**Enclosed delta picking cell for bagged goods**

**Who and why**
- Small food packers load cartons by hand. They want a guarded delta robot that takes randomly lying bags from one belt and lays them in cartons on another.
- Line dealers install and service it. After a knock, their fitter should restart it within 30 minutes with hand tools.

**Work**
- Sealed 0.5 kg bags, 150 x 150 to 200 x 200 mm, 25 to 50 mm high: 60 a minute, turned as needed.
- Rated load 3 kg including the gripper, at 30 moves a minute.
- Open cartons 480 x 330 x 220 mm, filled into every corner.

**Fits the line**
- Bags arrive at 940 mm above the floor, at up to 30 m/min.
- Cartons arrive at 556 mm, at up to 20 m/min. Both lines run the same way.
- Supply: 400 V three-phase with neutral, 7 kW at most; air at 6 bar.

**Limits**
- 2,700 mm long, 1,600 mm wide with doors shut, 2,600 mm high.
- 1,100 kg at most.
- Dry indoor room, 5 to 40 °C.

**Safety**
- Guarding to ISO 10218-2, interlocks to ISO 14119.
- Nobody can reach the moving robot from any side. Doors stay locked until it stands.
- A 250 N pull on a shut door neither opens it nor bends it permanently.

**Business**
- 80 cells a year.
- Factory cost at most €35,000.
- We are a packing-machine builder with a metal shop. Dedicated tooling may cost €15,000 in total, and two fitters assemble each cell.

---

**What the brief asks of the robot**

Sixty bags a minute leave 1.0 s per cycle. At 30 m/min a bag travels 500 mm in that time, so the robot needs at least that much belt to pick from. A carried 50 mm bag must pass over another lying on the belt, so the cups must rise to about 1,060 mm. They must also go down almost to the carton's floor at 556 mm, in its far corners.

**1. Two belts side by side, with the cabinet under the high one**

The conveyors are 400 and 436 mm wide and stand 100 mm apart, inside a 1,150 mm opening. Stacking them would hide the cartons from the robot.

The controls fill the front half of the base, under the product belt.
- Beside the cell, the 536 mm deep cabinet would bring the width from 1,418 to 1,954 mm.
- On the frame's top, its 558 mm height would reach 2,628 mm.

Both break the limits. The cabinet's 1,092 mm front draws straight out between the door pivots.

**2. The camera looks before the robot does**

A camera above the picking area would have arms crossing its view. It sits in a black hood outside the frame instead, 642 mm before the picking window. That gives 1.28 s at 30 m/min to find a bag. A measuring wheel on the belt tracks the bag from there.

The hood stands on the product conveyor. A separate camera conveyor only 400 mm long would bring 2,374 mm, with the belt fully tensioned, to 2,774 mm. Two dowels return a lifted hood to its calibrated place.

**3. Arm and stem lengths share out depth and lift**

The arms are 385 mm long and the rods 770 mm. The cups hang 255 mm below the platform's middle.
- In the far carton corners, 15 mm above the floor, one arm stands 94° down. Its range ends at 97°.
- At 1,060 mm over the product belt, 300 mm to either side of the middle, an arm stands about 44° up, 1° short of its limit.

A longer stem takes away lift and a shorter one takes away depth. The 600 mm window gives 1.2 s at 30 m/min. Rubber buffers stand just beyond the software limits, at 46° up and 98° down.

**4. Shoulder drives sized by the fast cycle**

I estimate 52 N m rms, 102 N m peak and 710°/s at a shoulder. A 1 kW servo with a 25:1 planetary reducer gives 74 N m rated and 3,000 / 25 = 120 rpm, or 720°/s. The drive limits the peak to the reducer's 200 N m. A 750 W motor (2.39 N m) would give about 56 N m, too little reserve.

The reducer's taper bearings carry the arm, so no separate shoulder bearing is needed. The spring brake holds 3.8 x 25 = 95 N m.

**5. The tool motor rides on the platform**

A central shaft from the base would have to close to 588 mm and open to about 1,150 mm. That is 1.96 times its closed length, which leaves almost nothing for overlap and joints in a two-part shaft.

A 100 W servo with a 16:1 reducer sits on the platform instead. Turning a 200 mm bag through 90° in 0.3 s takes about 0.23 N m for the bag alone, and the rotary union drags 0.4 N m. The drive gives 4.8 N m. The moving mass is the price.

Four 60 mm bellows cups hold 380 N, against an estimated 46 N. Each has a 2 mm restrictor, so one open cup does not lose the bag.

**6. Rods that come off in a crash**

Hardened 16 mm balls run in acetal liners, held only by springs. Each spring pulls 11 + 1.5 x 32.4 = 60 N, and two act at each end of a rod pair. The estimated hold is 980 N at the edge of the reach, against 260 N in work and 730 N in a brake stop.

Closed ball joints would pass a crash on to the reducers. These let go, and are hooked on again by hand. An 8 mm pin through arm and bracket sets each arm level for zeroing.

**7. A frame built for stiffness**

The frame is 80 x 80 x 6 mm S235 tube, welded. Aluminium of the same section would bend about three times as much. A 10 mm wall would add 23 m x 8 kg/m = 184 kg and break the mass limit.

If all six rods pulled 260 N together, each roof beam would carry 780 N and bend 780 x 1,230³ / (48 x 200,000 x 1.63 million) = 0.1 mm. The posts' sideways sway isn't in that sum and must be worked out before release. The 40 mm robot plate is faced after welding, so the robot's seat is flat.

**8. Holding an open carton without crushing it**

A photocell sees the carton, a stop centres it under the robot and a bar lays it against the far guide. The 488 mm bar bears at the carton's end walls. At 1.5 bar each 25 mm cylinder pushes 491 x 0.15 = 74 N, and the stroke ends 3 mm past the carton's width.

The far guide's polyethylene face is fixed at one screw. The farthest screw is 1,160 mm away, where the face outgrows the steel by 1,160 x 20 x 0.00018 = 4.2 mm at 40 °C. The slots allow 4.9 mm.

**9. Belt drives**

Each 70 mm head roller is driven 1:1 by a toothed belt from a 200 W gearmotor. With the 2 mm belt, 150 rpm gives 34 m/min for bags and 100 rpm gives 22.6 m/min for cartons. The motors hang below the belts, clear of the goods.

**10. Doors held at both ends**

Each 8 mm polycarbonate leaf has a coded guard lock at top and bottom, locked without power. A triangular key releases it from outside if the supply fails.

The 12 x 25 mm stainless stile stands on edge. At 250 N it bends about 8 mm between the locks; laid flat, it would bend over four times as much. At the handle's screw holes 5.4 mm of width remain. A pull at one end of the handle puts 250 x 722 x 978 / 1,700 / 562 = 185 MPa there, against 205 MPa proof stress.

**How it is made**

- **Frame:** sawn tube, drilled in jigs, welded and powder-coated. Door rails carry tapped and reamed holes for the pivot blocks.
- **Cabinet, roof, hood, operator box:** laser-cut and bent DC01 sheet.
- **Robot base:** sand-cast A356 with 2° draft, 10 mm walls and six ears, then milled. Solid stock of 547 x 118 mm would weigh 75 kg.
- **Arms, platform, suction head:** milled 6061-T6. The arms are pocketed from below to save moving mass.
- **Drive covers:** 240 a year justify one aluminium mould for ABS. Its parting steps lean 4° so that the halves shut cleanly.
- **Centre cover:** 80 a year do not justify a mould, so it is sintered PA12.
- **Sockets and studs:** turned aluminium and hardened 420 stainless; the balls are ground.
- **Bought:** servos, reducers, gearmotors, carbon tubes, springs, bearings, locks, valves, camera and controls.

**Cables and hoses**

- The robot's motor cables rise in the front post at the drive end and its encoder cables in the other, then cross under the roof in trays.
- Two tool cables and the 10 mm vacuum hose follow one arm and rod, with loops at the joints. A clamp under the platform takes their pull.
- Valves and air hoses stay outside the cabinet.

**Order of assembly**

1. Weld and face the robot mount; weld and coat the frame; fit feet and windows.
2. Bolt in the cabinet and its wired backplate.
3. Slide in the carton conveyor, then the product conveyor; level them by the slots in their legs, and fill the gaps behind the legs with shims.
4. Build the robot on the bench, bring it through the front doorway, lift it until its dowels enter the robot plate, and bolt it.
5. Plug in the motors, zero the arms and fit the covers; hang rods and platform and hook on the springs.
6. Fit operator box, hood, doors and roof; prove the stop circuit and calibrate.

For service, the hood has a hatch at the camera, and a button under the robot releases the brakes.

**Check against the brief**

- **Size:** met without the end guards; 2,374 x 1,418 x 2,363 mm at most, of 2,700 x 1,600 x 2,600, over belts, handles and roof screws.
- **Mass:** met only without the end guards; 1,000 of 1,100 kg leaves them 100 kg.
- **Belt heights and speeds:** met; 940 and 556 mm, 34 and 22.6 m/min for the 30 and 20 asked, both the same way.
- **60 bags a minute; 3 kg at 30 a minute:** to be tested. Shoulder speed has only 10°/s in hand; if that is too little, the path or the 25:1 ratio must change. The torque at 3 kg is still to be worked out.
- **Bag sizes and carton corners:** met by geometry. The tool's axis comes within 68 mm of the walls; the smallest bag needs 75 mm.
- **Supply:** met. Rated motor outputs and the 24 V supply total 3.98 kW, leaving 3 kW for losses and peaks. Air is regulated from 6 bar.
- **5 to 40 °C:** met on both guides. The near guide's longest face outgrows the steel by 940 x 20 x 0.00018 = 3.4 mm between its end screws. Screw holes of 7.5 mm would leave 3.3 mm of play, 0.1 mm too little; at 8 mm they leave 8 - 4.2 = 3.8 mm. Cabinet temperature to be worked out from the units' losses and the fan's flow, then tested.
- **Door pull:** it stays shut, as each lock holds 1,000 N. Permanent bending isn't shown: 185 of 205 MPa is nominal, and the local peak at the screw hole's edge is to be worked out and tested. If the stile keeps a bend, it must be wider there.
- **Doors locked until standstill:** to be tested with the stop circuit.
- **No reach from any side:** missed. The belt openings at both ends are open until the line's tunnels or light curtains close them, so ISO 10218-2 is not yet satisfied. Before release the cell must get its own guards at both ends, worked out from reach and stopping time, within the 2,700 mm. Beyond the belts 2,700 - 2,374 = 326 mm are left for both ends together; whether that is enough must be checked once the stopping time is measured. The model does not have these guards yet.
- **ISO 14119:** type 4 locks chosen; the installed system is to be tested.
- **Restart in 30 minutes:** to be tested.
- **Cost and tooling:** not costed. Welded tube, bought drives, one mould and a sand casting are meant to keep them down; both must be reckoned against €35,000 and €15,000 before release.
- **80 a year, two fitters:** not shown. The hours per cell are to be worked out, and a lift chosen for the robot, whose motors and reducers alone weigh 3 x 9.5 = 29 kg.

**Trade-offs still open**

- An open door stops on the post with a lever of only 15.5 mm. A 100 N push at its edge puts 100 x 559 / 15.5 = 3.6 kN on two pads. Pads and pivots must be shown to bear that, or the stop must move farther from the pivot.
- One arm driven alone to its end can bring the linkage against a conveyor or pane, so the controller keeps the cups inside their room. Acrylic can shatter under such a blow and open the guard, so doors and windows are polycarbonate. It scratches more easily, and its hold against the linkage's blow has to be worked out and tested. If 8 mm is too thin, the panes must be thicker.

design.py (build123d, millimetres) builds the pieces and their assembly, and ends with product, the parts list, where each made piece names the folder of its shop programs. Its other words: bodies: what moves as one, the first standing still; joins: how the copies of a body hold; joints: a tree, each at 0 in the pose drawn; stops: copies that meet at the end of a range; loops: pins that close a linkage; couples: gears, screws, belts and cables; springs: their two ends; cables: drawn only; order: each copy with the way it comes from, and how far; show: about six seconds of the product at work; yearly: how many are made in a year; spec: the ratings, loads, sizes and flows of such a product; drives: what moves each axis; tools: tool points with their payload. Part 1 of 6:

FILE: design.py
"""Enclosed delta picking cell: a delta robot takes bags from a product belt and lays them in cartons on a second belt."""

import functools
import math

from build123d import *


# ---- Frame
HALF = 655  # half the width over the posts, both ways
TUBE, TUBE_R = 80, 6
TUBE_WALL = 6
POST_AT, OPENING = HALF - TUBE / 2, HALF - TUBE
FOOT_Z, FOOT_PLATE_T = 80, 20
POST_Z, FRAME_TOP = FOOT_Z + FOOT_PLATE_T, 2070
SILL_Z, MID_Z, HEAD_Z = 208, 1310, FRAME_TOP - TUBE / 2  # middles of the bottom, mid and top rails
SILL_TOP = SILL_Z + TUBE / 2
PORT_D, PORT_Z, PORT_INNER_Z = 44, 1174, 1233  # plugged cable ports in the posts
DUCT_Z = 700  # ports between the cabinet and the front posts
FLOOR_T = 6
FLOOR_Z = SILL_TOP + FLOOR_T
MAINS_AT, EARTH_AT = (540, -330), (440, -230)  # supply gland and earth screw in the floor of the cabinet
BACK_EARTH, FRONT_EARTH = (600, 370), (440, 400)  # earth studs of the cabinet's shell and front
BEAM_X, BEAM_L = 180, 1240  # robot beams under the roof
PLATE_D, PLATE_T, PLATE_FLAT = 560, 40, 278  # robot plate, and its flats for the buffer lugs
PLATE_STOCK = 45  # its underside is milled flat to 0.1 once the beams and lugs are welded on
PLATE_CLAMPS = [(x, y) for x in (-110, 110) for y in (-45, 85)]  # holes that hold it down on the mill
EJECTOR_AT, EJECTOR_PITCH = (88, 130), 80
ROOF_FAN, ROOF_FAN_PITCH, ROOF_FAN_HOLE = (120, 38), 105, 114  # blows through the robot's base into the three drive covers
LEAD_HOLE_AT, HOSE_PORT_Z = 95, 850  # cable holes on the plate's two front diagonals; the air hose's way into the power post
POST_CAP, TRAY, TRAY_POST = (74, 3), (44, 15, 2), (6, 30)  # cable trays from the front posts to the beams
TRAY_X, TRAY_TIES, BUNDLE_R = (30, 608), (120, 510), 18  # along the diagonal from the post's middle

# ---- Roof and windows
SHEET = 2
HEIGHT, ROOF_KNEE, ROOF_LEAN = 2360, 2286, 30
ROOF_SEAM = 520
ROOF_FOOT, ROOF_LEDGE = 32, 36  # flanges at the bottom and the top
ROOF_SCREW_IN, ROOF_SCREWS = 20, (-440, 0, 440)
ROOF_TOP_HALF, ROOF_TOP_SCREW = 611, 592
GLAZING, PANE_HOLE = 8, 9  # the holes leave the polycarbonate room to expand
WINDOW_X, WINDOW_W, WINDOW_H = 648, 1144, 628  # outer face, width, height
WINDOW_Z = (MID_Z + HEAD_Z) / 2
TAB_W, TAB_H, TAB_FOOT, TAB_T, TAB_HOLE = 35, 36, 26, 3, 22
TAB_Y = (-546, -182, 182, 546)

# ---- Doors: x from the pivot to the free edge, y inward, z from the middle of the opening
PIVOT_X, PIVOT_Y = 562, 642
DOOR_Z, DOOR_REACH = (SILL_TOP + HEAD_Z - TUBE / 2) / 2, (HEAD_Z - TUBE / 2 - SILL_TOP) / 2
PIVOT_D, PIVOT_PIN, PIVOT_SEAT = 22, 10, 18
PIVOT_SEAM, ARM_SEAMS = 815, (88, 425)  # where the bar's turned ends are welded on; seams across the arms
PIVOT_SPIGOT = (12, 10)  # centres an end on the bar
PIVOT_GAP = 2  # a thrust washer below; above, a shim picked at fitting takes up what the welded frame leaves
PIVOT_HALF = DOOR_REACH - PIVOT_SEAT - PIVOT_GAP
PIVOT_BLOCK_W, PIVOT_BLOCK_Y, PIVOT_BLOCK_H = 24, (-12, 14, 54), 55
PIVOT_SCREW, PIVOT_DOWELS, PIVOT_DOWEL = 34, (21, 47), 8  # 100 N on the open door put 2.6 kN on the near dowel, 52 MPa
BUSH_D, BUSH_L, BUSH_FLANGE, BUSH_WALL = 12, 12, 18, 1  # ISO 3547 flanged bush
PIVOT_RELIEF = 5  # chamfers that clear the weld between rail and post
BAR_W, BAR_T = 20, 10
STILE_X, STIFFENER_Z = 514, 781
STILE_W, STILE_T = 12, 25  # on edge: 300 N on the handle bend it 9 between the locks
STILE_FRONT = BAR_T / 2 - STILE_T
LUG_L, LUG_Z = 45, (-384, 0, 384)
PANE_X, PANE_HALF = (27, 559), 866
CAP_X, ARM_SCREWS, STILE_SCREWS = 44, (100, 410), (-723, -425, 425, 723)
HANDLE_D, HANDLE_HALF, HANDLE_OUT, HANDLE_R = 12, 128, 41, 18
STRIKE_X, STRIKE_Z, STRIKE, STRIKE_PITCH = 505, 850, (45, 25), 30
LOCK, LOCK_FRONT, LOCK_PITCH, LOCK_SOCKETS, LOCK_BOLT = (110, 25, 36), 10, 32, 70, (12, 18)
RELEASE_AT, KEY_HOLE = 40, 10  # the locks' key release from the bolt's axis, and the key's hole in the pane
ACTUATOR_FOOT, ACTUATOR_SEAT = 6, 3
LOCK_Y = BAR_T / 2 + GLAZING + ACTUATOR_FOOT + LOCK_FRONT
CORNER = (OPENING + TUBE_R - PIVOT_X, HALF - TUBE_R - PIVOT_Y)  # the post's corner, which stops the open door
DOOR_PAD = (2, 6, 40)  # pads on that corner, where the arms meet it: thickness, flat leg, length
DOOR_OPEN = 180 - math.degrees(math.atan2(CORNER[1], CORNER[0]) + math.asin((BAR_T / 2 + TUBE_R + DOOR_PAD[0]) / math.hypot(*CORNER)))

# ---- Cabinet
CAB_T = 3
CAB_FRONT, CAB_SEAM, CAB_BACK = -571, -73, -35
CAB_EAVES, CAB_TOP = 774, 812
CAB_MOUTH, CAB_FOOT = 505, 34  # half the front opening; bottom flanges
MOUTH_Z = (312, 746)  # top of the sill and underside of the header
CAB_BOLTS = [(s * 634, y) for s in (-1, 1) for y in (-500, -140)] + [(x, -56) for x in (-300, 300)]
FRONT_HALF, FRONT_Z, FRONT_GRIP = 546, (286, 772), 16  # the front draws straight out between the pivot blocks and over the locks
FRONT_SCREWS = [(s * 533, z) for s in (-1, 1) for z in (320, 530, 740)]
FRONT_GAP, GASKET, GASKET_IN = 4, (15, 6), 2  # spacers leave the foam two thirds of its thickness
STIFFENER, STIFFENER_IN = (990, 25, 5), 13  # bars behind the front's long edges
ISOLATOR_AT, ISOLATOR_PITCH = (-222, 409), 48
GLAND_PLATE, GLAND_PITCH = (115, 108), (97, 90)
GLAND_AT = {1: (-345, 401), -1: (-312, 709)}
SERVICE_AT, SERVICE = (-168, 355), (66, 36)
AIR_AT, AIR_OUT, AIR_STEP, AIR_SCREWS = (-508, 498), 35, 57, (-36, 90)  # air unit: regulator, stand-off, lubricator, bracket screws
# Cable glands along the top of the back wall
CABLE_GLANDS = {"Product motor": 625, "Product encoder": 598, "Carton motor": 571, "Carton encoder": 544, "Dump valve": 517, "Valve island": 440,
                "photocell": 190, "rear locks": -150, "light 1": -544, "light 2": -571, "beacon": -598, "camera": -625}
CABLE_GLAND_Z, CABLE_GLAND_H, CABLE_GLAND_HOLE = 757, 21, 12.2
SILL_GLAND = (-190, 270)  # under the front, for the two lower front locks
GROMMET_D = 20
FAN_AT, FAN_CUT = ((-574, 380), (574, 660)), 124  # fan low and exhaust filter high in the back
FAN_DEPTH, EXHAUST_DEPTH = 75, 18
BACKPLATE, BACKPLATE_Z, STANDOFF_L = (1000, 420), 525, 25
BACKPLATE_SCREWS = [(x, z) for x in (-485, 485) for z in (-195, 195)]
DIN_Z, DIN_L, DIN_SCREWS, TRUNK_Z = -135, 940, (-455, 0, 455), -45
UNIT_Z, TRUNK, TRUNK_PITCH = 95, 40, 20
# Units screwed to the backplate: width, height, depth and places along it
UNITS = {"Shoulder drive": (55, 170, 175, (430, 365, 300)), "Tool drive": (45, 170, 150, (240,)), "Conveyor drive": (45, 130, 100, (170, 115)),
         "Mains filter": (50, 190, 85, (30,)), "Robot controller": (70, 180, 135, (-290,)), "Vision computer": (60, 170, 140, (-400,))}
# Units on the 35 mm top-hat rail (EN 60715)
RAIL_UNITS = {"Terminal row": (100, 60, 56, (410, -400)), "Main breaker": (54, 85, 72, (328,)), "Contactor": (45, 80, 92, (273, 225)),
              "Drive breaker": (36, 85, 72, (180, 142, 104)), "Branch breaker": (36, 85, 72, (64, 26, -12)), "Safety relay": (45, 100, 114, (-58,)),
              "Power supply": (82, 125, 127, (-128,)), "PLC": (130, 100, 78, (-240,)), "Network switch": (30, 100, 72, (-325,))}
# Valves, outside on the back wall and apart from the electrics
VALVES, VALVE_Z = {"Valve island": (90, 110, 55, (430,)), "Dump valve": (40, 110, 50, (560,))}, 350

# ---- Operator box, shelf and camera hood
BOX_W, BOX_H, BOX_D, BOX_Z = 385, 354, 125, 1313
BOX_X = -HALF - BOX_W / 2
BOX_BOLTS, BOX_BACK_SCREWS, BOX_BACK_LIP, BOX_PLATE = (1250, 1430), (-150, 150), 22, (70, 270, 6)
SCREEN_Z, DISPLAY, BEZEL, SCREEN_CUT, SCREEN_STUDS = 34, (270, 194), (326, 242), (296, 214), (312, 200)
BUTTON_Z, BUTTON_PITCH, BUTTON_FIRST, BUTTON_HOLE = -129, 50, -150, 22.3
SHELF, SHELF_Z = (407, 170, 6), 884
GUSSET_L, GUSSET_H, GUSSET_T, SHELF_BOLTS = 370, 120, 6, (790, 865)
HOOD_X, HOOD_L, HOOD_W, HOOD_TOP, HOOD_MOUTH = -951, 484, 356, 1670, 1043
HOOD_FOOT, HOOD_SCREWS = 20, (-200, 200)
HOOD_PORT = (200, 1060)  # cable port in the rear wall
HOOD_DOWEL, HOOD_DOWEL_HOLE, HOOD_DOWEL_SLOT = 5, 5.15, 8  # a dowel in each rail brings the hood back to where the camera was calibrated
HATCH_Z, HATCH_HOLE, HATCH, HATCH_PITCH = 1495, (300, 300), (380, 330), (340, 250)  # in the rear wall, at lens, mast screws and lights
MAST, MAST_X, MAST_Z = (25, 30), 36, (1500, 1777)  # camera mast: section, place, ends
BEACON_X = -5
ANGLE_W, ANGLE_LEG, ANGLE_HOLE, ANGLE_T = 40, 42, 28, 3  # brackets of mast and lights
CAMERA, CAMERA_Z, CAMERA_PITCH = (29, 29, 42), 1525, 20
LIGHT, LIGHT_Z = (300, 30, 20), 1300

# ---- Conveyors: x from the head roller, y from the middle of the belt, z from the rollers' axes
BELTS = {"Product": dict(head=853, tail=-1297, y=-243, z=903, width=400, drive=1), "Carton": dict(head=962, tail=-1326, y=275, z=519, width=436, drive=-1)}
RAIL_W, RAIL_H, RAIL_WALL = 25, 70, 3
ROLLER_D, ROLLER_BORE, ROLLER_GAP, CROWN = RAIL_H, 44, 2, (0.3, 45)  # the belt stands proud of the rails, so that wide goods pass over them
BELT_T, BELT_GAP, BED_LIP = 2, 5, 40
BEARING, COLLAR_D = (20, 47, 14), 26  # 6204
JOURNAL_D, SEAT_D = BEARING[0] + 0.01, BEARING[1] - 0.02  # k5 and N7
BLOCK_NOSE, BLOCK_BACK = 35, 85
TONGUE_L, TONGUE_PLAY, TONGUE_RELIEF, JACK_HEAD = 52, 0.5, 8, (11, 6)
TONGUE_CHAMFER = 2.5  # clears a tube's inside corners up to R5, and leads the tongue in
TONGUE_SCREWS, ENCODER_X = (-100, -125), -75
TAKE_UP, AXLE_D, AXLE_END, JACK_IN = 12, 25, 16, 8  # tail slot's travel each way, axle, its end in the block, tension screw
AXLE_SLOT, BEARING_RELIEF, JOURNAL_WAY = (BEARING[0] + 0.2, AXLE_END + 0.3), 34, 22
PLATE_SCREWS, PLATE_THREAD = ((-50, -20), (-50, 20)), 16
MOTOR_PLATE_T, GUARD_X, GUARD_Z, GUARD_D = 8, (-110, 35), (-151, 35), 58
PULLEY_TEETH, PULLEY_PITCH, PULLEY_OD, PULLEY_L, PULLEY_BORE = 22, 8, 54.65, 35, 15  # HTD 8M
DRIVE_CENTRES, DRIVE_LEAN, DRIVE_SLIDE = 96, 12, 3  # the motor slides so far each way to tension the toothed belt
GEARMOTOR_X, GEARMOTOR_Z = -DRIVE_CENTRES * math.sin(math.radians(DRIVE_LEAN)), -DRIVE_CENTRES * math.cos(math.radians(DRIVE_LEAN))
GEARMOTOR_PCD, GEARMOTOR_L = 104, 175  # 90 mm gearmotor flange
KEY, KEY_FROM = (5, 20), 14  # DIN 6885 key, and its start from the motor plate's inner face
WHEEL_D, WHEEL_W, WHEEL_OFF, ENCODER_LINK, LINK_T, LINK_GAP = 50, 15, 25, 50, 6, 6
WHEEL_DROP = (ROLLER_D + WHEEL_D) / 2 + BELT_T - 0.4  # the spring arm presses the wheel into the belt
LEG_W, LEG_D, LEG_WALL = 25, 40, 3
LEG_FOOT = {"Product": 670, "Carton": 105}
LEG_BOLTS = {"Product": (695, 750), "Carton": (SILL_Z - 20, SILL_Z + 20)}
LEG_HOLES, LEG_HOLE_PITCH = 8, 17
LEG_SLOT, LEG_SHIM = (16, 8), 3  # slots to level a conveyor; shims picked at fitting take up what the two weldments leave
TIE, TIE_Z, TIE_STUB = 25, 288, 77
RAIL_POST_L = BELTS["Product"]["z"] - RAIL_H / 2 - CAB_TOP
GUIDE_X, GUIDE_Z, GUIDE_GAP, GUIDE_FACE, GUIDE_STRIP = (-1361, 997), 698, 336, (15, 70), (5, 65)
GUIDE_POSTS, GUIDE_SCREWS, GUIDE_LEAD = (-1100, -197, 705), (-1050, -525, -110, 525, 1050), 5
GUIDE_HOLE = 8  # room for the polyethylene to expand
GUIDE_SLOT, GUIDE_ANCHOR = 14, GUIDE_SCREWS[2]  # the far guide's long face grows from its middle screw, along slots under the other washers
GUIDE_ROD, GUIDE_ROD_Z, GUIDE_OUT = 10, (500, 762), 32
GUIDE_PIN_L = {-1: 90, 1: 110}  # near and far guide: they narrow the lane to 260
HOLDER_D, HOLDER_L, CLAMP, CLAMP_STEP = 22, 50, (40, 20, 20), 13
KNOB_X = (BELTS["Carton"]["tail"] - TONGUE_SCREWS[0], -870)
SADDLE, SADDLE_OUT = (50, 26, 48), 4  # folded saddles under the knobs: length, width, height; and how far they stand out
SENSOR_TAB, SENSOR_TAB_AT = (100, 25, 38, 36), (683, 952)  # on the product conveyor's far rail: length, width, its foot's length and height; start and top
# Carton station on the near guide. The stop centres a carton under the robot. The clamp's bar takes it at both end walls and lays it on the far guide;
# the cylinders' stroke ends 3 past a carton's width, so that no wall is pushed in
CARTON = (480, 330)
STOP_X, PHOTOCELL_X, CLAMP_X = 262, CABLE_GLANDS["photocell"], (-120, 120)
CLAMP_BAR_X, CLAMP_BAR, CLAMP_BAR_SEAT = (-250, 238), (10, 60), 6  # drawn back, the bar lies 1 behind the guide's face
STATION_GAP = (-254, 288)  # in the near guide's face, for bar and stop
POSTS_OF = {-1: (*GUIDE_POSTS, 45), 1: (*GUIDE_POSTS, 100)}  # a fourth on each side takes the clamp's push
CYLINDER_L, CYLINDER_PITCH, CYLINDER_PORT, ROD_OUT = 39, 26, 14, 6  # ISO 21287, bore 25: length without the stroke
STROKE, CLAMP_STROKE = 60, 10
PAD, PHOTOCELL_HOLE = (44, GUIDE_STRIP[0] + GUIDE_FACE[0] - ROD_OUT), 32  # drawn back, the stop's pad lies flush with the guide's face

# ---- Robot. An arm's own axes: x outward, y along the shoulder axis toward its drive, z up
ARM_ANGLES = (90, 210, 330)
SHOULDER_R, SHOULDER_Z, ARM_L, ELBOW_DROP = 150, 1830, 385, 22
ROD_L, ROD_SPAN, WRIST_R = 770, 100, 50
SHOULDER_RANGE = [-45, 97]
PLATFORM_Z = SHOULDER_Z - ELBOW_DROP - math.sqrt(ROD_L**2 - (SHOULDER_R + ARM_L - WRIST_R) ** 2)
BASE_Z, BASE_H = 1912, FRAME_TOP - PLATE_T - 1912
BASE_FOOT_R, BASE_R, BASE_KNEE = 184, 225, 43
BASE_WALL, BASE_FLOOR, BASE_DRAFT = 10, 14, 2
EAR_R, EAR_D, EAR_H = 240, 64, 44
EAR_THREAD, EAR_DOWEL, BASE_PIN_HOLE = 34, 20, 9
BASE_DOWELS = ((EAR_R, 20), (-EAR_R, -20))
CHEEK_X, CHEEK_Y = 62, (33, 63)
BASE_PORT, POD_PORT, POD_PORT_AT = 60, 40, (-32, 96)  # holes for the plugs and the cooling air
BUFFER_D, BUFFER_STUD = 40, 23
UP_STOP, UP_LEVER, UP_BUFFER, BUFFER_LUG = 46, 275, 30, (50, 20)  # the arm meets this buffer 46 degrees up, 23 mm before the casting
DOWN_LEVER, DOWN_BUFFER = 82, 20  # and that one 98 degrees down
STOP_BAR_X, STOP_BAR_W, STOP_BAR_Z, STOP_SCREWS = (-81, -56), 60, (-104, 20), ((-66, 8), (-66, -42))
ZERO_PIN, ZERO_AT = 8, 66  # a pin through arm and bracket holds the arm level while its encoder is zeroed
BRACKET_Y, POD_HALF, POD_R = (37, 57), 80, 50
BRACKET_SCREWS, BRACKET_THREAD, BRACKET_DOWELS, DOWEL_HOLE = (-66, -42, 0), 19, (-14, 14), 12
BRACKET_MID = sum(BRACKET_Y) / 2
BASE_PIN_HEAD, DRIVE_PIN_HEAD = 15, 6  # how far the diamond pins stand out of the base, and out of a bracket or an arm
# Flange planetary reducer, size 110: pilot, flange, bolt circle; output flange and its bolt circle
REDUCER_PILOT, REDUCER_FLANGE, REDUCER_PCD, OUTPUT_D, OUTPUT_PCD = 110, 145, 135, 80, 63
OUTPUT_Y, REDUCER_L, SHOULDER_RATIO = 22, 67, 25
SERVO, SERVO_PILOT, SERVO_PCD, SERVO_SHAFT, SERVO_LENGTHS = 80, 70, 90, 19, (92, 28, 21)  # 1 kW servo; stator, brake, encoder
SERVO_Y = BRACKET_Y[1] + REDUCER_L
COLLAR_SCREW, TOOL_COLLAR_SCREW = (14, 4, REDUCER_L - 16), (7.5, 2.5, 49)  # seats of the screws across the slit collars
# Drive cover: distance from the bracket, width, bottom, top, corner radius
POD_ROWS = [(0, 160, -80, 80, 50), (43, 154, -79, 79, 50), (86, 138, -76, 77, 48), (129, 118, -71, 73, 44), (172, 108, -68, 70, 42), (215, 104, -66, 68, 41)]
POD_WALL, POD_END_R = 3, 24
POD_SKIRT_TOP, POD_SLOT = 28, (46, 63)
POD_SHUT_OFF = 4  # degrees that the skirt's ends and the slot's sides lean, where the mould's halves shut on each other
POD_VENT, POD_VENTS = 9, [(x, z) for x in (-21, -7, 7, 21) for z in (158, 172, 186)]  # the cooling air leaves on top
BELLY_R, BELLY_H, BELLY_SCREW_R, BELLY_PORT_Z = (66, 58), 150, 54, -34
SPOUT_D, SPOUT_BORE, SPOUT_END, LEAD_PITCH = 32, 26, 76, 8.5  # where the tool's two cables and its hose leave
TOOL_CABLE, TOOL_HOSE = 5, 10
BOARD, BOARD_R, BOARD_T, BOARD_HOLES, BOARD_Z = (70, 54), 3, 1.6, (60, 44), -104  # brake-release board
BRAKE_PLUGS = [(-16, 13), (-16, -13), (16, -13), (-16, 0), (16, 13)]  # three brakes (JST XH), supply (VH), button (PH): no lead fits a socket of another kind
ARM_W, ARM_H, HUB_R, ELBOW_R, ARM_EDGE = 52, 42, 48, 13, 6
ARM_NECK, NOSE_FROM = 85, (305, 320)  # where the straight shank starts, and where it ends above and below
ARM_POCKETS, ARM_POCKET_W, ARM_POCKET_R = ((108, 188, 17), (192, 272, 17), (278, 348, 9.5)), 45, 9  # from, to, floor; the buffers meet solid metal
NOSE_SEAM, SEAM, NOSE_SCREW = 320, (1, 0.4), (357, -8)
HUB_HOLE, HUB_WEB = 44, 14
BALL_D, NECK_D, STUD_COLLAR, STUD_THREAD = 16, 7, 14, 14
STUD_L = (ROD_SPAN - ARM_W) / 2
SOCKET_R, SOCKET_L, SOCKET_FLAT, SPIGOT_L, SPRING_AT = 14, 55, 21, 25, 45
SOCKET_MOUTH = 0.7  # behind the ball's centre: the liner wraps 85 degrees each way, and holds 1370 N along an upright rod, 980 N at 40 degrees of lean
LINER_STEPS, LINER_PLAY, LINER_HOLE, PUSH_HOLE = ((19, 7.5), (12, 10.5)), 0.1, 5, 7  # diameters and depths from the ball's centre
ROD_D, ROD_BORE = 16, 13
ARM_TIES, ROD_TIES = (147, 300), (120, 360, 600)
SPRING_PIN, SPRING_ROLLER, ROLLER_GROOVE = 4, (8.5, 9), (6.4, 2)  # diameters and lengths
SPRING_D, SPRING_WIRE = 12, 1.6
PLATFORM_T, PLATFORM_R, PLATFORM_TIP = 18, 35, 59
TOOL_BOX, TOOL_BOX_L, TOOL_PILOT, TOOL_PCD, TOOL_SHAFT, TOOL_RATIO = 42, 60, 35, 50, 13, 16  # tool reducer
TOOL_SERVO, TOOL_SERVO_L, TOOL_SERVO_PCD = 40, 78, 46
FLANGE_D, FLANGE_PCD, FLANGE_PILOT, FLANGE_L, FLANGE_Z = 40, 31.5, 20, 30, -41  # ISO 9409-1-31.5-4-M5
TOOL_TURN = 120  # the motor's sockets look between the third arm and the first
UNION_D, UNION_L, UNION_RING, UNION_FLAT = 42, 30, (64, 24), 30  # rotary union under the flange: rotor; stator, and its flats for port and strap
UNION_PORT, ELBOW_RISE = 120, 30  # degrees from the strap to the port, and of the elbow's mouth above level
# Lead clamp under the platform's third arm, in that arm's axes from the tool's axis
LEAD_CLAMP_X, LEAD_CLAMP_Y, LEAD_CLAMP_H, LEAD_GROOVE_X, LEAD_PINCH = (35, 62), (-26, 4), 18, 44, 0.4
LEAD_SCREWS, STRAP_SCREWS = ((40.5, -20), (40.5, -2)), (-6, 6)
STEM_D, STEM_L, STEM_FLANGE = 18, 111, 6  # long enough for the corners of a carton's floor, short enough to lift a product off the belt
STEM_FOOT, STEM_PCD, STEM_NOTCH = (32, 12), 23, 10  # the notches let the flange's screws and their driver past the foot
STEM_CENTRE = 9.5  # chamfer of its bore, for the tailstock
HEAD_L, HEAD_W, HEAD_T, HEAD_TURN = 128, 22, 24, 45  # cross-shaped suction head
CUP_R, GALLERY, GALLERY_Z = 45, 8.5, -11
SEAL_CORD, SEAL_GROOVE, HEAD_SEAL = 1.5, (2, 1.15), 11  # O-rings at both ends of the stem: cord, groove's width and depth, bore of the lower
G14 = 13.16  # G1/4 thread

# ---- Standard screws: pitch; head diameter and height, key
PITCH = {3: 0.5, 4: 0.7, 5: 0.8, 6: 1, 8: 1.25, 10: 1.5, 16: 2, 20: 2.5, G14: 1.337}
CLEAR = {3: 3.4, 4: 4.5, 5: 5.5, 6: 6.6, 8: 9, 16: 17.5}
CAP_HEAD = {3: (5.5, 3, 2.5), 4: (7, 4, 3), 5: (8.5, 5, 4), 6: (10, 6, 5), 8: (13, 8, 6), 16: (24, 16, 14)}
BUTTON_HEAD = {4: (7.6, 2.2, 2.5), 5: (9.5, 2.75, 3), 6: (10.5, 3.3, 4), 8: (14, 4.4, 5)}
HEX_HEAD = {8: (13, 5.3)}
CLINCH = {4: (5.4, 7.9, 2), 5: (6.4, 8.7, 2), 6: (8.7, 11, 4)}  # clinch nuts: hole, body, height
RIVET_NUT = {5: (7, 12, 5.5), 6: (9, 14, 6.5)}  # hole, length, thread
RIVET_NUT_GRAMS = {5: 1.5, 6: 3.3}
SHEET_PLAY = 0.6  # where a folded cover goes over another piece
EDGE_BREAK = 0.3  # ground at 45 degrees on the open cut edges of pieces too large to tumble, which are drawn square
PAN_HEAD = {2.9: (5.5, 2.4), 4.2: (8, 3.5)}

STEEL, DC01, INOX, ALU, POM = "mild steel S235", "steel DC01", "stainless steel 304", "aluminium 6061-T6", "acetal (POM)"
WHITE, BLACK, GREY, BRUSHED = "#e4e4e2 paint", "#1b1b1b paint", "#b9bbbc paint", "stainless steel"
PX, NX, PY, NY, PZ, NZ = (1, 0, 0), (-1, 0, 0), (0, 1, 0), (0, -1, 0), (0, 0, 1), (0, 0, -1)
ORIGIN, CUT, ON_BASE = (0, 0, 0), Mode.SUBTRACT, (Align.CENTER, Align.CENTER, Align.MIN)
PIECES, MAKERS = {}, {}


def made(name, material, finish, **more):
    """Lists the piece that the function below builds."""
    def listed(maker):
        PIECES[name], MAKERS[name] = {"folder": name.lower().replace(" ", "_"), "material": material, "finish": finish, **more}, maker
        return maker
    return listed


def bought(name, sold_as, finish=None, grams=None, material=None, **more):
    """Lists the bought part that the function below draws."""
    def listed(maker):
        facts = {"bought": sold_as, "finish": finish, "grams": grams, "material": material, **more}
        PIECES[name], MAKERS[name] = {k: v for k, v in facts.items() if v is not None}, maker
        return maker
    return listed


def thread(d, start, way, length, male=False, pitch=None):
    return {"male": male, "d": d, "pitch": pitch or PITCH[d], "from": list(start), "to": list(Vector(start) + Vector(way) * length)}


def circle_of(diameter, count, start=0):
    return [(diameter / 2 * math.cos(a), diameter / 2 * math.sin(a)) for a in (math.radians(start + 360 * k / count) for k in range(count))]


def corners(a, b):
    return [(i * a / 2, j * b / 2) for i in (-1, 1) for j in (-1, 1)]


def about(size, middle=0):
    return (middle - size / 2, middle + size / 2)


# ================================================================ Features, used inside a BuildPart

def block(x, y, z, mode=Mode.ADD):
    """A box between two x, two y and two z."""
    with Locations((min(x), min(y), min(z))):
        Box(abs(x[1] - x[0]), abs(y[1] - y[0]), abs(z[1] - z[0]), align=(Align.MIN,) * 3, mode=mode)


def boss(d, length, way, *points, mode=Mode.ADD):
    with Locations(*[Plane(p, z_dir=way).location for p in points]):
        Cylinder(d / 2, length, align=ON_BASE, mode=mode)


def drill(d, depth, way, *points):
    boss(d, depth, way, *points, mode=CUT)


def tap(d, depth, way, *points):
    """A blind thread, with the core hole that runs on under it."""
    drill(d, depth, way, *points)
    drill(round((d - PITCH[d]) * 10 + 0.01) / 10, depth + 2 * PITCH[d], way, *points)


def lead_in(d, way, *points, size=0.5):
    with Locations(*[Plane(p, z_dir=way).location for p in points]):
        Cone(d / 2 + size, d / 2, size, align=ON_BASE, mode=CUT)


def prism(plane, outline, height, mode=Mode.ADD):
    extrude(Face(Wire.make_polygon([plane.from_local_coords(p) for p in outline])), height, plane.z_dir, mode=mode)


def rounded(plane, width, height, radius, length, mode=Mode.ADD):
    """A bar of rounded section that stands on the plane."""
    with BuildSketch(plane) as section:
        RectangleRounded(width, height, radius)
    extrude(section.sketch, length, plane.z_dir, mode=mode)


def hexagon(flats, length, way, at, mode=Mode.ADD):
    prism(Plane(at, z_dir=way), circle_of(flats / math.cos(math.pi / 6), 6), length, mode)


def turned(outline, mode=Mode.ADD):
    """A body of revolution about z from its (radius, z) outline."""
    revolve(Face(Wire.make_polygon([(r, 0, z) for r, z in outline])), Axis.Z, mode=mode)


def frame_tube(plane, length):
    rounded(plane, TUBE, TUBE, TUBE_R, length)
    prism(plane, [(i * (TUBE / 2 - TUBE_WALL), j * (TUBE / 2 - TUBE_WALL)) for i, j in ((-1, -1), (1, -1), (1, 1), (-1, 1))], length, CUT)


def setback(angle, t):
    """From a fold's outer corner back to where its radius starts; the inner radius is one thickness."""
    return 2 * t * math.tan(math.radians(abs(angle) / 2))


def fold(plane, a, b, angle, length, t, wider=0, trim=(0, 0)):
    """Folds a flange up from the edge a to b of a sheet that lies on the plane, left of that edge. Gives the flange's plane and far edge.
    wider: the flat reaches so far past both ends of the bend, to close a corner; trim: its ends lean in by so much."""
    start, end = plane.from_local_coords(a), plane.from_local_coords(b)
    span, up = (end - start).length, plane.z_dir * t
    hinge = Axis(end + (2 * up if angle > 0 else -up), start - end if angle > 0 else end - start)
    revolve(Face(Wire.make_polygon([start, end, end + up, start + up])), hinge, abs(angle))
    swing = lambda v: Vector(v).rotate(Axis(ORIGIN, hinge.direction), abs(angle))
    flange = Plane(hinge.position + swing(end - hinge.position), start - end, swing(plane.z_dir))
    far = (span + wider - trim[0], length), (trim[1] - wider, length)
    prism(flange, [(-wider, 0), (span + wider, 0), *far], t)
    return flange, *far


def tray(plane, x, y, t, left=0, right=0, bottom=0, top=0):
    """A panel on the plane between two x and two y, outside, with flanges of the given outside heights."""
    x0, x1, y0, y1 = x[0] + 2 * t * bool(left), x[1] - 2 * t * bool(right), y[0] + 2 * t * bool(bottom), y[1] - 2 * t * bool(top)
    outline = [(x0, y0), (x1, y0), (x1, y1), (x0, y1)]
    prism(plane, outline, t)
    for k, height in enumerate((bottom, right, top, left)):
        if height:
            fold(plane, outline[k], outline[(k + 1) % 4], 90, height - 2 * t, t, wider=(t - 0.3) * all((left, right, bottom, top)))


# ================================================================ Frame

def post(sx, sy):
    """The post at that corner, with its cable ports."""
    with BuildPart() as part:
        frame_tube(Plane.XY, FRAME_TOP - POST_Z)
        end_face = lambda z: (sx * TUBE / 2, 0, z - POST_Z)
        drill(PORT_D, TUBE_WALL, (-sx, 0, 0), end_face(PORT_Z))
        if sy < 0:
            drill(PORT_D, TUBE_WALL, NY, (0, TUBE / 2, DUCT_Z - POST_Z))
        if (sx, sy) == (1, -1):
            drill(GROMMET_D, TUBE_WALL, NY, (0, TUBE / 2, HOSE_PORT_Z - POST_Z))
        if (sx, sy) == (1, 1):
            drill(PORT_D, TUBE_WALL, PY, (0, -TUBE / 2, PORT_INNER_Z - POST_Z))
        if (sx, sy) == (-1, -1):
            drill(6, TUBE_WALL, PX, *map(end_face, BOX_BOLTS + SHELF_BOLTS))
    return part.part


@made("Power post", STEEL, WHITE)
def make_power_post():
    return post(1, -1)


@made("Operator post", STEEL, WHITE)
def make_operator_post():
    return post(-1, -1)


@made("Outfeed post", STEEL, WHITE)
def make_outfeed_post():
    return post(1, 1)


@made("Infeed post", STEEL, WHITE)
def make_infeed_post():
    return post(-1, 1)


@made("Cross rail", STEEL, WHITE)
def make_cross_rail():
    with BuildPart() as part:
        frame_tube(Plane.YZ.offset(-OPENING), 2 * OPENING)
    return part.part


@made("Door rail", STEEL, WHITE)
def make_door_rail():
    """Above and below a pair of doors: pivot blocks and locks on one face, the roof on the other."""
    with BuildPart() as part:
        add(make_cross_rail())
        pivot = POST_AT - PIVOT_Y
        drill(6, TUBE_WALL, NZ, *[(s * PIVOT_X, pivot + PIVOT_SCREW, TUBE / 2) for s in (-1, 1)])
        drill(PIVOT_DOWEL, TUBE_WALL, NZ, *[(s * PIVOT_X, pivot + y, TUBE / 2) for s in (-1, 1) for y in PIVOT_DOWELS])
        drill(5, TUBE_WALL, NZ, *[(s * (PIVOT_X - STRIKE_X) + x, pivot + LOCK_Y, TUBE / 2) for s in (-1, 1) for x in about(LOCK_PITCH)])
        drill(6, TUBE_WALL, PZ, *[(x, ROOF_SCREW_IN - TUBE / 2, -TUBE / 2) for x in ROOF_SCREWS])
    return part.part


@made("Roof rail", STEEL, WHITE)
def make_roof_rail():
    with BuildPart() as part:
        add(make_cross_rail())
        drill(6, TUBE_WALL, NZ, *[(x, ROOF_SCREW_IN - TUBE / 2, TUBE / 2) for x in ROOF_SCREWS])
    return part.part


def rail_lines(belt):
    """The y of a conveyor's two side rails."""
    return about(BELTS[belt]["width"] - RAIL_W, BELTS[belt]["y"])


@made("Leg rail", STEEL, WHITE)
def make_leg_rail():
    """Bottom rail at each end, to which the carton conveyor's legs are bolted."""
    with BuildPart() as part:
        add(make_cross_rail())
        drill(6, TUBE_WALL, PY, *[(y, -TUBE / 2, z - SILL_Z) for y in rail_lines("Carton") for z in LEG_BOLTS["Carton"]])
    return part.part


@made("Robot beam", STEEL, WHITE)
def make_robot_beam():
    with BuildPart() as part:
        frame_tube(Plane.YZ.offset(-BEAM_L / 2), BEAM_L)
    return part.part


ROOF_FAN_HOLES, DOWEL_LEAD = corners(ROOF_FAN_PITCH, ROOF_FAN_PITCH), 1


def plate_blank(t=PLATE_STOCK):
    """The robot plate as the flame leaves it, its top in place."""
    under = (0, 0, PLATE_T - t)
    with BuildPart() as part:
        boss(PLATE_D, t, PZ, under)
        with Locations(under), PolarLocations(PLATE_FLAT, 3, ARM_ANGLES[0]):
            Box(TUBE, TUBE, t, align=(Align.MIN, Align.CENTER, Align.MIN), mode=CUT)
        drill(ROOF_FAN_HOLE, t, PZ, under)
    return part.part


@made("Robot plate", STEEL, WHITE)
def make_robot_plate():
    with BuildPart() as part:
        add(plate_blank(PLATE_T))
        tap(4, 12, NZ, *[(x, y, PLATE_T) for x, y in ROOF_FAN_HOLES])
        drill(PORT_D, PLATE_T, PZ, *[(x, -LEAD_HOLE_AT, 0) for x in about(2 * LEAD_HOLE_AT)])
        drill(CLEAR[16], PLATE_T, PZ, *[(x, y, 0) for x, y in circle_of(2 * EAR_R, 6)])
        drill(CLEAR[6], PLATE_T, PZ, *[(x, y, 0) for x, y in PLATE_CLAMPS])
        drill(10, PLATE_T, PZ, *[(x, y, 0) for x, y in BASE_DOWELS])
        lead_in(10, PZ, *[(x, y, 0) for x, y in BASE_DOWELS], size=DOWEL_LEAD)
        tap(5, 12, NZ, *[(x, EJECTOR_AT[1], PLATE_T) for x in about(EJECTOR_PITCH, EJECTOR_AT[0])])
    return part.part


LUG_RISE, LUG_SLANT = ARM_H / 2 + UP_BUFFER, math.tan(math.radians(UP_STOP))
LUG_X = ((PLATE_FLAT - SHOULDER_R) / math.cos(math.radians(UP_STOP)) + LUG_RISE * LUG_SLANT, UP_LEVER + BUFFER_LUG[0] / 2)


@made("Buffer lug", STEEL, WHITE)
def make_buffer_lug():
    """Stands on the plate's rim and lies parallel to the raised arm; x from the shoulder"""
    width, t = BUFFER_LUG
    with BuildPart() as part:
        prism(Plane.XZ.offset(-width / 2), [(LUG_X[0], 0), (LUG_X[1], 0), (LUG_X[1], t), (LUG_X[0] + t * LUG_SLANT, t)], width)
        drill(8, t, PZ, (UP_LEVER, 0, 0))
    return part.part


@made("Post cap", STEEL, WHITE)
def make_post_cap():
    with BuildPart() as part:
        rounded(Plane.XY, POST_CAP[0], POST_CAP[0], TUBE_R, POST_CAP[1])
        drill(PORT_D, POST_CAP[1], PZ, ORIGIN)
    return part.part


@made("Cable tray", STEEL, WHITE)
def make_cable_tray():
    width, height, wall = TRAY
    with BuildPart() as part:
        block(TRAY_X, about(width), (0, height))
        block(TRAY_X, about(width - 2 * wall), (wall, height), CUT)
    return part.part


@made("Tray post", STEEL, WHITE)
def make_tray_post():
    with BuildPart() as part:
        Box(*TRAY_POST, TUBE - POST_CAP[1], align=(Align.MIN, Align.CENTER, Align.MIN))
    return part.part


@made("Foot plate", STEEL, "#3a3a3a paint")
def make_foot_plate():
    with BuildPart() as part:
        rounded(Plane.XY, TUBE, TUBE, TUBE_R, FOOT_PLATE_T)
        drill(20, FOOT_PLATE_T, PZ, ORIGIN)
    return part.part


@bought("Levelling foot", "levelling foot M20 x 100, base 105, 1500 kg", "#3a3a3a paint", 750, "steel", threads=[thread(20, (0, 0, 32), PZ, 100, True)])
def make_levelling_foot():
    with BuildPart() as part:
        turned([(0, 0), (52.5, 0), (52.5, 6), (36, 9), (19, 22), (10, 22), (10, 131), (9, 132), (0, 132)])
        hexagon(27, 10, PZ, (0, 0, 22))
    return part.part


@made("Floor plate", STEEL, GREY)
def make_floor_plate():
    with BuildPart() as part:
        block(about(2 * HALF - 2), about(2 * OPENING - 2), (0, FLOOR_T))
        drill(5, FLOOR_T, PZ, *[(x, y, 0) for x, y in CAB_BOLTS])
        drill(6, FLOOR_T, PZ, (*EARTH_AT, 0))
        drill(25.5, FLOOR_T, PZ, (*MAINS_AT, 0))
    return part.part


@bought("Port plug", "hole plug 44 mm, flat head 54, panel to 6 mm", "#e4e4e2 plastic", 8, "PA6")
def make_port_plug():
    with BuildPart() as part:
        r = PORT_D / 2
        turned([(0, 1.5), (r - 1, 1.5), (r + 1, 3), (r + 4, 3), (r + 5, 2), (r + 5, 0), (r - 0.1, 0), (r - 0.1, -TUBE_WALL), (r + 0.4, -TUBE_WALL),
                (r - 0.8, -TUBE_WALL - 4), (r - 1.6, -TUBE_WALL - 4), (r - 1.6, 0), (0, 0)])
    return part.part


# ================================================================ Roof and windows

ROOF_WALL = ROOF_KNEE - FRAME_TOP - setback(ROOF_LEAN, SHEET)
ROOF_SLOPE = (HEIGHT - SHEET - ROOF_KNEE) / math.cos(math.radians(ROOF_LEAN)) - setback(ROOF_LEAN, SHEET) - setback(90 - ROOF_LEAN, SHEET)
ROOF_FACE = Plane((0, -HALF, 0), NX, PY)


def roof_screw_holes():
    drill(CLEAR[6], SHEET, PZ, *[(x, ROOF_SCREW_IN - HALF, 0) for x in ROOF_SCREWS])
    drill(CLINCH[5][0], SHEET, NZ, *[(x, -ROOF_TOP_SCREW, HEIGHT - SHEET - FRAME_TOP) for x in ROOF_SCREWS])


@made("Roof side", DC01, WHITE)
def make_roof_side():
    """The fascia over a pair of doors, which wraps round both corners."""
    bend, end, foot = 2 * SHEET, HALF - 2 * SHEET, OPENING - 2 * SHEET
    mitre, wrap = ROOF_SLOPE * math.sin(math.radians(ROOF_LEAN)), HALF - ROOF_SEAM - 0.5 - bend
    with BuildPart() as part:
        notch = [(foot, bend), (foot, bend + SHEET), (foot + 3, bend + SHEET), (foot + 3, 0), (end, 0), (end, ROOF_WALL)]
        prism(ROOF_FACE, notch + [(-x, y) for x, y in reversed(notch)], SHEET)
        fold(ROOF_FACE, (-foot, bend), (foot, bend), 90, ROOF_FOOT - bend, SHEET)
        slope, a, b = fold(ROOF_FACE, (end, ROOF_WALL), (-end, ROOF_WALL), ROOF_LEAN, ROOF_SLOPE, SHEET, trim=(mitre, mitre))
        fold(slope, (a[0] - 2, a[1]), (b[0] + 2, b[1]), 90 - ROOF_LEAN, ROOF_LEDGE, SHEET)
        left = fold(ROOF_FACE, (end, 0), (end, ROOF_WALL), 90, wrap, SHEET)[0]
        fold(left, (0, wrap), (0, 0), ROOF_LEAN, ROOF_SLOPE, SHEET, trim=(0, mitre))
        right = fold(ROOF_FACE, (-end, ROOF_WALL), (-end, 0), 90, wrap, SHEET)[0]
        fold(right, (ROOF_WALL, 0), (ROOF_WALL, wrap), ROOF_LEAN, ROOF_SLOPE, SHEET, trim=(mitre, 0))
        roof_screw_holes()
    return part.part


@made("Roof end", DC01, WHITE)
def make_roof_end():
    bend, end = 2 * SHEET, ROOF_SEAM - 1
    with BuildPart() as part:
        prism(ROOF_FACE, [(-end, bend), (end, bend), (end, ROOF_WALL), (-end, ROOF_WALL)], SHEET)
        fold(ROOF_FACE, (-end, bend), (end, bend), 90, ROOF_FOOT - bend, SHEET)
        fold(*fold(ROOF_FACE, (end, ROOF_WALL), (-end, ROOF_WALL), ROOF_LEAN, ROOF_SLOPE, SHEET), 90 - ROOF_LEAN, ROOF_LEDGE, SHEET)
        roof_screw_holes()
    return part.part


ROOF_TOP_HOLES = [p for s in (-1, 1) for u in ROOF_SCREWS for p in ((u, s * ROOF_TOP_SCREW), (s * ROOF_TOP_SCREW, u))]


@made("Roof top", DC01, WHITE)
def make_roof_top():
    with BuildPart() as part:
        rounded(Plane.XY, 2 * ROOF_TOP_HALF, 2 * ROOF_TOP_HALF, 3, SHEET)
        drill(CLEAR[6], SHEET, PZ, *[(x, y, 0) for x, y in ROOF_TOP_HOLES])
    return part.part


TAB_SCREW_Z = (HEAD_Z - MID_Z - TUBE) / 2 - TAB_HOLE


@made("Window", "PC", "clear")
def make_window():
    with BuildPart() as part:
        rounded(Plane.XY, WINDOW_W, WINDOW_H, 5, GLAZING)
        drill(PANE_HOLE, GLAZING, PZ, *[(y, s * TAB_SCREW_Z, 0) for y in TAB_Y for s in (-1, 1)])
    return part.part


@made("Window tab", STEEL, GREY)
def make_window_tab():
    with BuildPart() as part:
        tray(Plane.XY, about(TAB_W), (0, TAB_H), TAB_T, bottom=TAB_FOOT)
        fillet(part.edges().filter_by(Axis.Z).group_by(Axis.Y)[-1], 6)
        drill(CLINCH[5][0], TAB_T, PZ, (0, TAB_HOLE, 0))
    return part.part


# ================================================================ Doors

PANE_CAPS = [(CAP_X, z) for z in (*LUG_Z, -STIFFENER_Z, STIFFENER_Z)]
PANE_SCREWS = [(x, s * STIFFENER_Z) for x in ARM_SCREWS for s in (-1, 1)] + [(STILE_X, z) for z in STILE_SCREWS]


@made("Door pane", "PC", "clear")
def make_door_pane():
    with BuildPart() as part:
        rounded(Plane((sum(PANE_X) / 2, GLAZING, 0), PX, NY), PANE_X[1] - PANE_X[0], 2 * PANE_HALF, 5, GLAZING)
        drill(PANE_HOLE, GLAZING, PY, *[(x, 0, z) for x, z in PANE_CAPS + PANE_SCREWS + [(STILE_X, z) for z in about(2 * HANDLE_HALF)]])
        drill(PANE_HOLE, GLAZING, PY, *[(STRIKE_X + x, 0, z) for x, z in corners(STRIKE_PITCH, 2 * STRIKE_Z)])
        drill(KEY_HOLE, GLAZING, PY, *[(STRIKE_X - RELEASE_AT, 0, z) for z in about(2 * STRIKE_Z)])
    return part.part


@made("Pivot bar", INOX, "#2b2b2d paint")
def make_pivot_bar():
    with BuildPart() as part:
        Cylinder(PIVOT_D / 2, 2 * PIVOT_SEAM)
        for s in (-1, 1):
            drill(PIVOT_SPIGOT[0], PIVOT_SPIGOT[1] + 2, (0, 0, -s), (0, 0, s * PIVOT_SEAM))
    return part.part


PIVOT_SPIGOT_R, PIVOT_END_L = PIVOT_SPIGOT[0] / 2 - 0.05, PIVOT_HALF - PIVOT_SEAM

PIVOT_END = [(0, PIVOT_SPIGOT[1]), (PIVOT_SPIGOT_R - 1, PIVOT_SPIGOT[1]), (PIVOT_SPIGOT_R, PIVOT_SPIGOT[1] - 1), (PIVOT_SPIGOT_R, 0), (PIVOT_D / 2 - 2, 0), (PIVOT_D / 2, -2),
             (PIVOT_D / 2, -PIVOT_END_L), (0, -PIVOT_END_L)]


@made("Pivot end", INOX, "#2b2b2d paint")
def make_pivot_end():
    """Takes the door's pin. Its shoulder is z = 0, and is chamfered for the weld."""
    with BuildPart() as part:
        turned(PIVOT_END)
        drill(PIVOT_PIN, 20, PZ, (0, 0, -PIVOT_END_L))
    return part.part


@made("Door stile", INOX, BRUSHED)
def make_door_stile():
    with BuildPart() as part:
        # one bar runs on past the arms to both strike plates, so that the locks hold steel
        block(about(STILE_W), (STILE_FRONT, BAR_T / 2), about(2 * STRIKE_Z - STRIKE[1]))
        tap(6, 10, NY, *[(0, BAR_T / 2, z) for z in STILE_SCREWS])
        drill(CLEAR[6], STILE_T, NY, *[(0, BAR_T / 2, z) for z in about(2 * HANDLE_HALF)])
    return part.part


@made("Door arm", INOX, BRUSHED)
def make_door_arm():
    with BuildPart() as part:
        block((PIVOT_D / 2, STILE_X - STILE_W / 2), about(BAR_T), about(BAR_W))
        drill(6, BAR_T, NY, *[(x, BAR_T / 2, 0) for x in (CAP_X, *ARM_SCREWS)])
        for x in ARM_SEAMS:
            block(about(SEAM[0], x), (-BAR_T / 2, SEAM[1] - BAR_T / 2), about(BAR_W), CUT)
    return part.part


@made("Door lug", INOX, BRUSHED)
def make_door_lug():
    with BuildPart() as part:
        block((PIVOT_D / 2, PIVOT_D / 2 + LUG_L), about(BAR_T), about(BAR_W))
        drill(6, BAR_T, NY, (CAP_X, BAR_T / 2, 0))
    return part.part


@made("Door handle", INOX, BRUSHED)
def make_door_handle():
    with BuildPart() as part:
        with BuildLine(Plane.YZ) as path:
            FilletPolyline((0, -HANDLE_HALF), (-HANDLE_OUT, -HANDLE_HALF), (-HANDLE_OUT, HANDLE_HALF), (0, HANDLE_HALF), radius=HANDLE_R)
        with BuildSketch(Plane((0, 0, -HANDLE_HALF), z_dir=NY)):
            Circle(HANDLE_D / 2)
        sweep(path=path.wire())
        drill(6, 15, NY, *[(0, 0, z) for z in about(2 * HANDLE_HALF)])
    return part.part


BUSH_SEAT = PIVOT_SEAT - BUSH_WALL


@made("Pivot block", ALU, "#1b1b1b aluminium")
def make_pivot_block():
    front, step, back = PIVOT_BLOCK_Y
    with BuildPart() as part:
        block(about(PIVOT_BLOCK_W), (front, back), (0, PIVOT_BLOCK_H))
        chamfer(part.edges().filter_by(Axis.Y).group_by(Axis.Z)[0], PIVOT_RELIEF)
        block(about(PIVOT_BLOCK_W), (front, step), (BUSH_SEAT, PIVOT_BLOCK_H), CUT)
        drill(BUSH_D, BUSH_SEAT, PZ, ORIGIN)
        lead_in(BUSH_D, NZ, (0, 0, BUSH_SEAT))
        drill(PIVOT_DOWEL, PIVOT_BLOCK_H, PZ, *[(0, y, 0) for y in PIVOT_DOWELS])
        drill(CLEAR[6], PIVOT_BLOCK_H, PZ, (0, PIVOT_SCREW, 0))
        drill(11, CAP_HEAD[6][1], NZ, (0, PIVOT_SCREW, PIVOT_BLOCK_H))
    return part.part


@bought("Pivot bush", "flanged composite bush 10 x 12 x 12, flange 18", "steel", 4, "steel")
def make_pivot_bush():
    bore, outer, end = PIVOT_PIN / 2 + 0.03, BUSH_D / 2 + 0.02, BUSH_WALL - BUSH_L
    with BuildPart() as part:
        turned([(bore, end), (outer - 0.2, end), (outer, end + 0.6), (outer, 0), (BUSH_FLANGE / 2, 0), (BUSH_FLANGE / 2, BUSH_WALL), (bore + 0.5, BUSH_WALL), (bore, BUSH_WALL - 0.5)])
    return part.part


@bought("Door pad", "self-adhesive polyurethane bumper strip 15 x 2, 90 Shore A, white, 40 long", "#e4e4e2 plastic", 1.5, "TPU")
def make_door_pad():
    """Stuck round a post's corner, whose axis is z"""
    t, leg, length = DOOR_PAD
    outer = TUBE_R + t
    with BuildPart() as part:
        boss(2 * outer, length, PZ, (0, 0, -length / 2))
        drill(2 * TUBE_R, length, PZ, (0, 0, -length / 2))
        block((0, outer), (0, -outer), about(length), Mode.INTERSECT)
        block((-leg, 0), (-TUBE_R, -outer), about(length))
    return part.part


@made("Strike plate", INOX, BRUSHED)
def make_strike_plate():
    """Welded on each end of the stile, outside the pane; it takes the actuator's screws, so the lock holds steel."""
    with BuildPart() as part:
        block(about(STRIKE[0]), about(STRIKE[1]), (0, BAR_T))
        drill(5, BAR_T, PZ, *[(x, 0, 0) for x in about(STRIKE_PITCH)])
    return part.part


LOCK_BACK = LOCK[1] - LOCK_FRONT
GUARD_LOCK = ("RFID safety switch with guard locking and 30 N magnetic catch, ISO 14119 type 4, PL e, 1000 N, unlocked by 24 V 6 W, "
              "2 OSSD for series wiring, monitored release by triangular key on either side of the bolt")


@bought("Door switch", GUARD_LOCK, "#c8c8c8 plastic", 160, "PBT")
def make_door_switch():
    mouth = Vector(0, -LOCK_FRONT, DOOR_REACH - STRIKE_Z)
    releases = [mouth + Vector(x, 0, 0) for x in about(2 * RELEASE_AT)]
    with BuildPart() as part:
        rounded(Plane((0, LOCK_BACK - LOCK[1] / 2, 0)), *LOCK[:2], 2, LOCK[2])
        drill(CLEAR[5], LOCK[2], PZ, *[(x, 0, 0) for x in about(LOCK_PITCH)])
        drill(LOCK_BOLT[0] + 4, LOCK_BOLT[1] + 2, PY, mouth)
        lead_in(LOCK_BOLT[0] + 4, PY, mouth, size=2)
        drill(KEY_HOLE - 1, 8, PY, *releases)
        for release in releases:
            prism(Plane(release + Vector(0, 1, 0), PZ, PY), circle_of(6, 3), 7)
        boss(12, 8, PY, *[(x, LOCK_BACK, LOCK[2] / 2) for x in about(LOCK_SOCKETS)])
    return part.part


@bought("Door actuator", "uniquely coded RFID actuator with locking bolt and magnet, for the safety switch", "#c8c8c8 plastic", 25, "PBT")
def make_door_actuator():
    r, foot, tip = LOCK_BOLT[0] / 2, ACTUATOR_FOOT, ACTUATOR_FOOT + LOCK_BOLT[1]
    with BuildPart() as part:
        rounded(Plane.XY, *STRIKE, 3, foot)
        turned([(0, foot), (r, foot), (r, tip - 12), (r - 2, tip - 11), (r - 2, tip - 7), (r, tip - 7), (r, tip - 3), (r - 3, tip), (0, tip)])
        drill(CLEAR[5], foot, PZ, *[(x, 0, 0) for x in about(STRIKE_PITCH)])
        drill(10, foot, PZ, *[(x, 0, ACTUATOR_SEAT) for x in about(STRIKE_PITCH)])
    return part.part


@bought("One-way screw", "one-way security screw M5 x 20, pan head, stainless", BRUSHED, 3.7, "stainless steel", threads=[thread(5, ORIGIN, NZ, 20, True)])
def make_one_way_screw():
    head, height, _ = BUTTON_HEAD[5]
    with BuildPart() as part:
        turned(shank(5, 20) + [(head / 2, 0), (head / 2, height / 2), (0.35 * head, height), (0, height)])
        for s in (-1, 1):
            block((0, s * head), (-s * 0.6, s * head), (height / 2, height), CUT)
    return part.part


@bought("Pane fixing", "glass point fixing screw M6 x 16, cap 22", BRUSHED, 22, "stainless steel", threads=[thread(6, ORIGIN, NZ, 16, True)])
def make_pane_fixing():
    with BuildPart() as part:
        turned([(0, -16), (2.4, -16), (3, -15.4), (3, 0), (11, 0), (11, 7), (10, 8), (0, 8)])
        hexagon(4, 4, NZ, (0, 0, 8), CUT)
    return part.part


# ================================================================ Cabinet

def leg_lines(sx):
    """The y of the product conveyor's legs on that end of the cabinet."""
    return rail_lines("Product")[:1 if sx > 0 else 2]
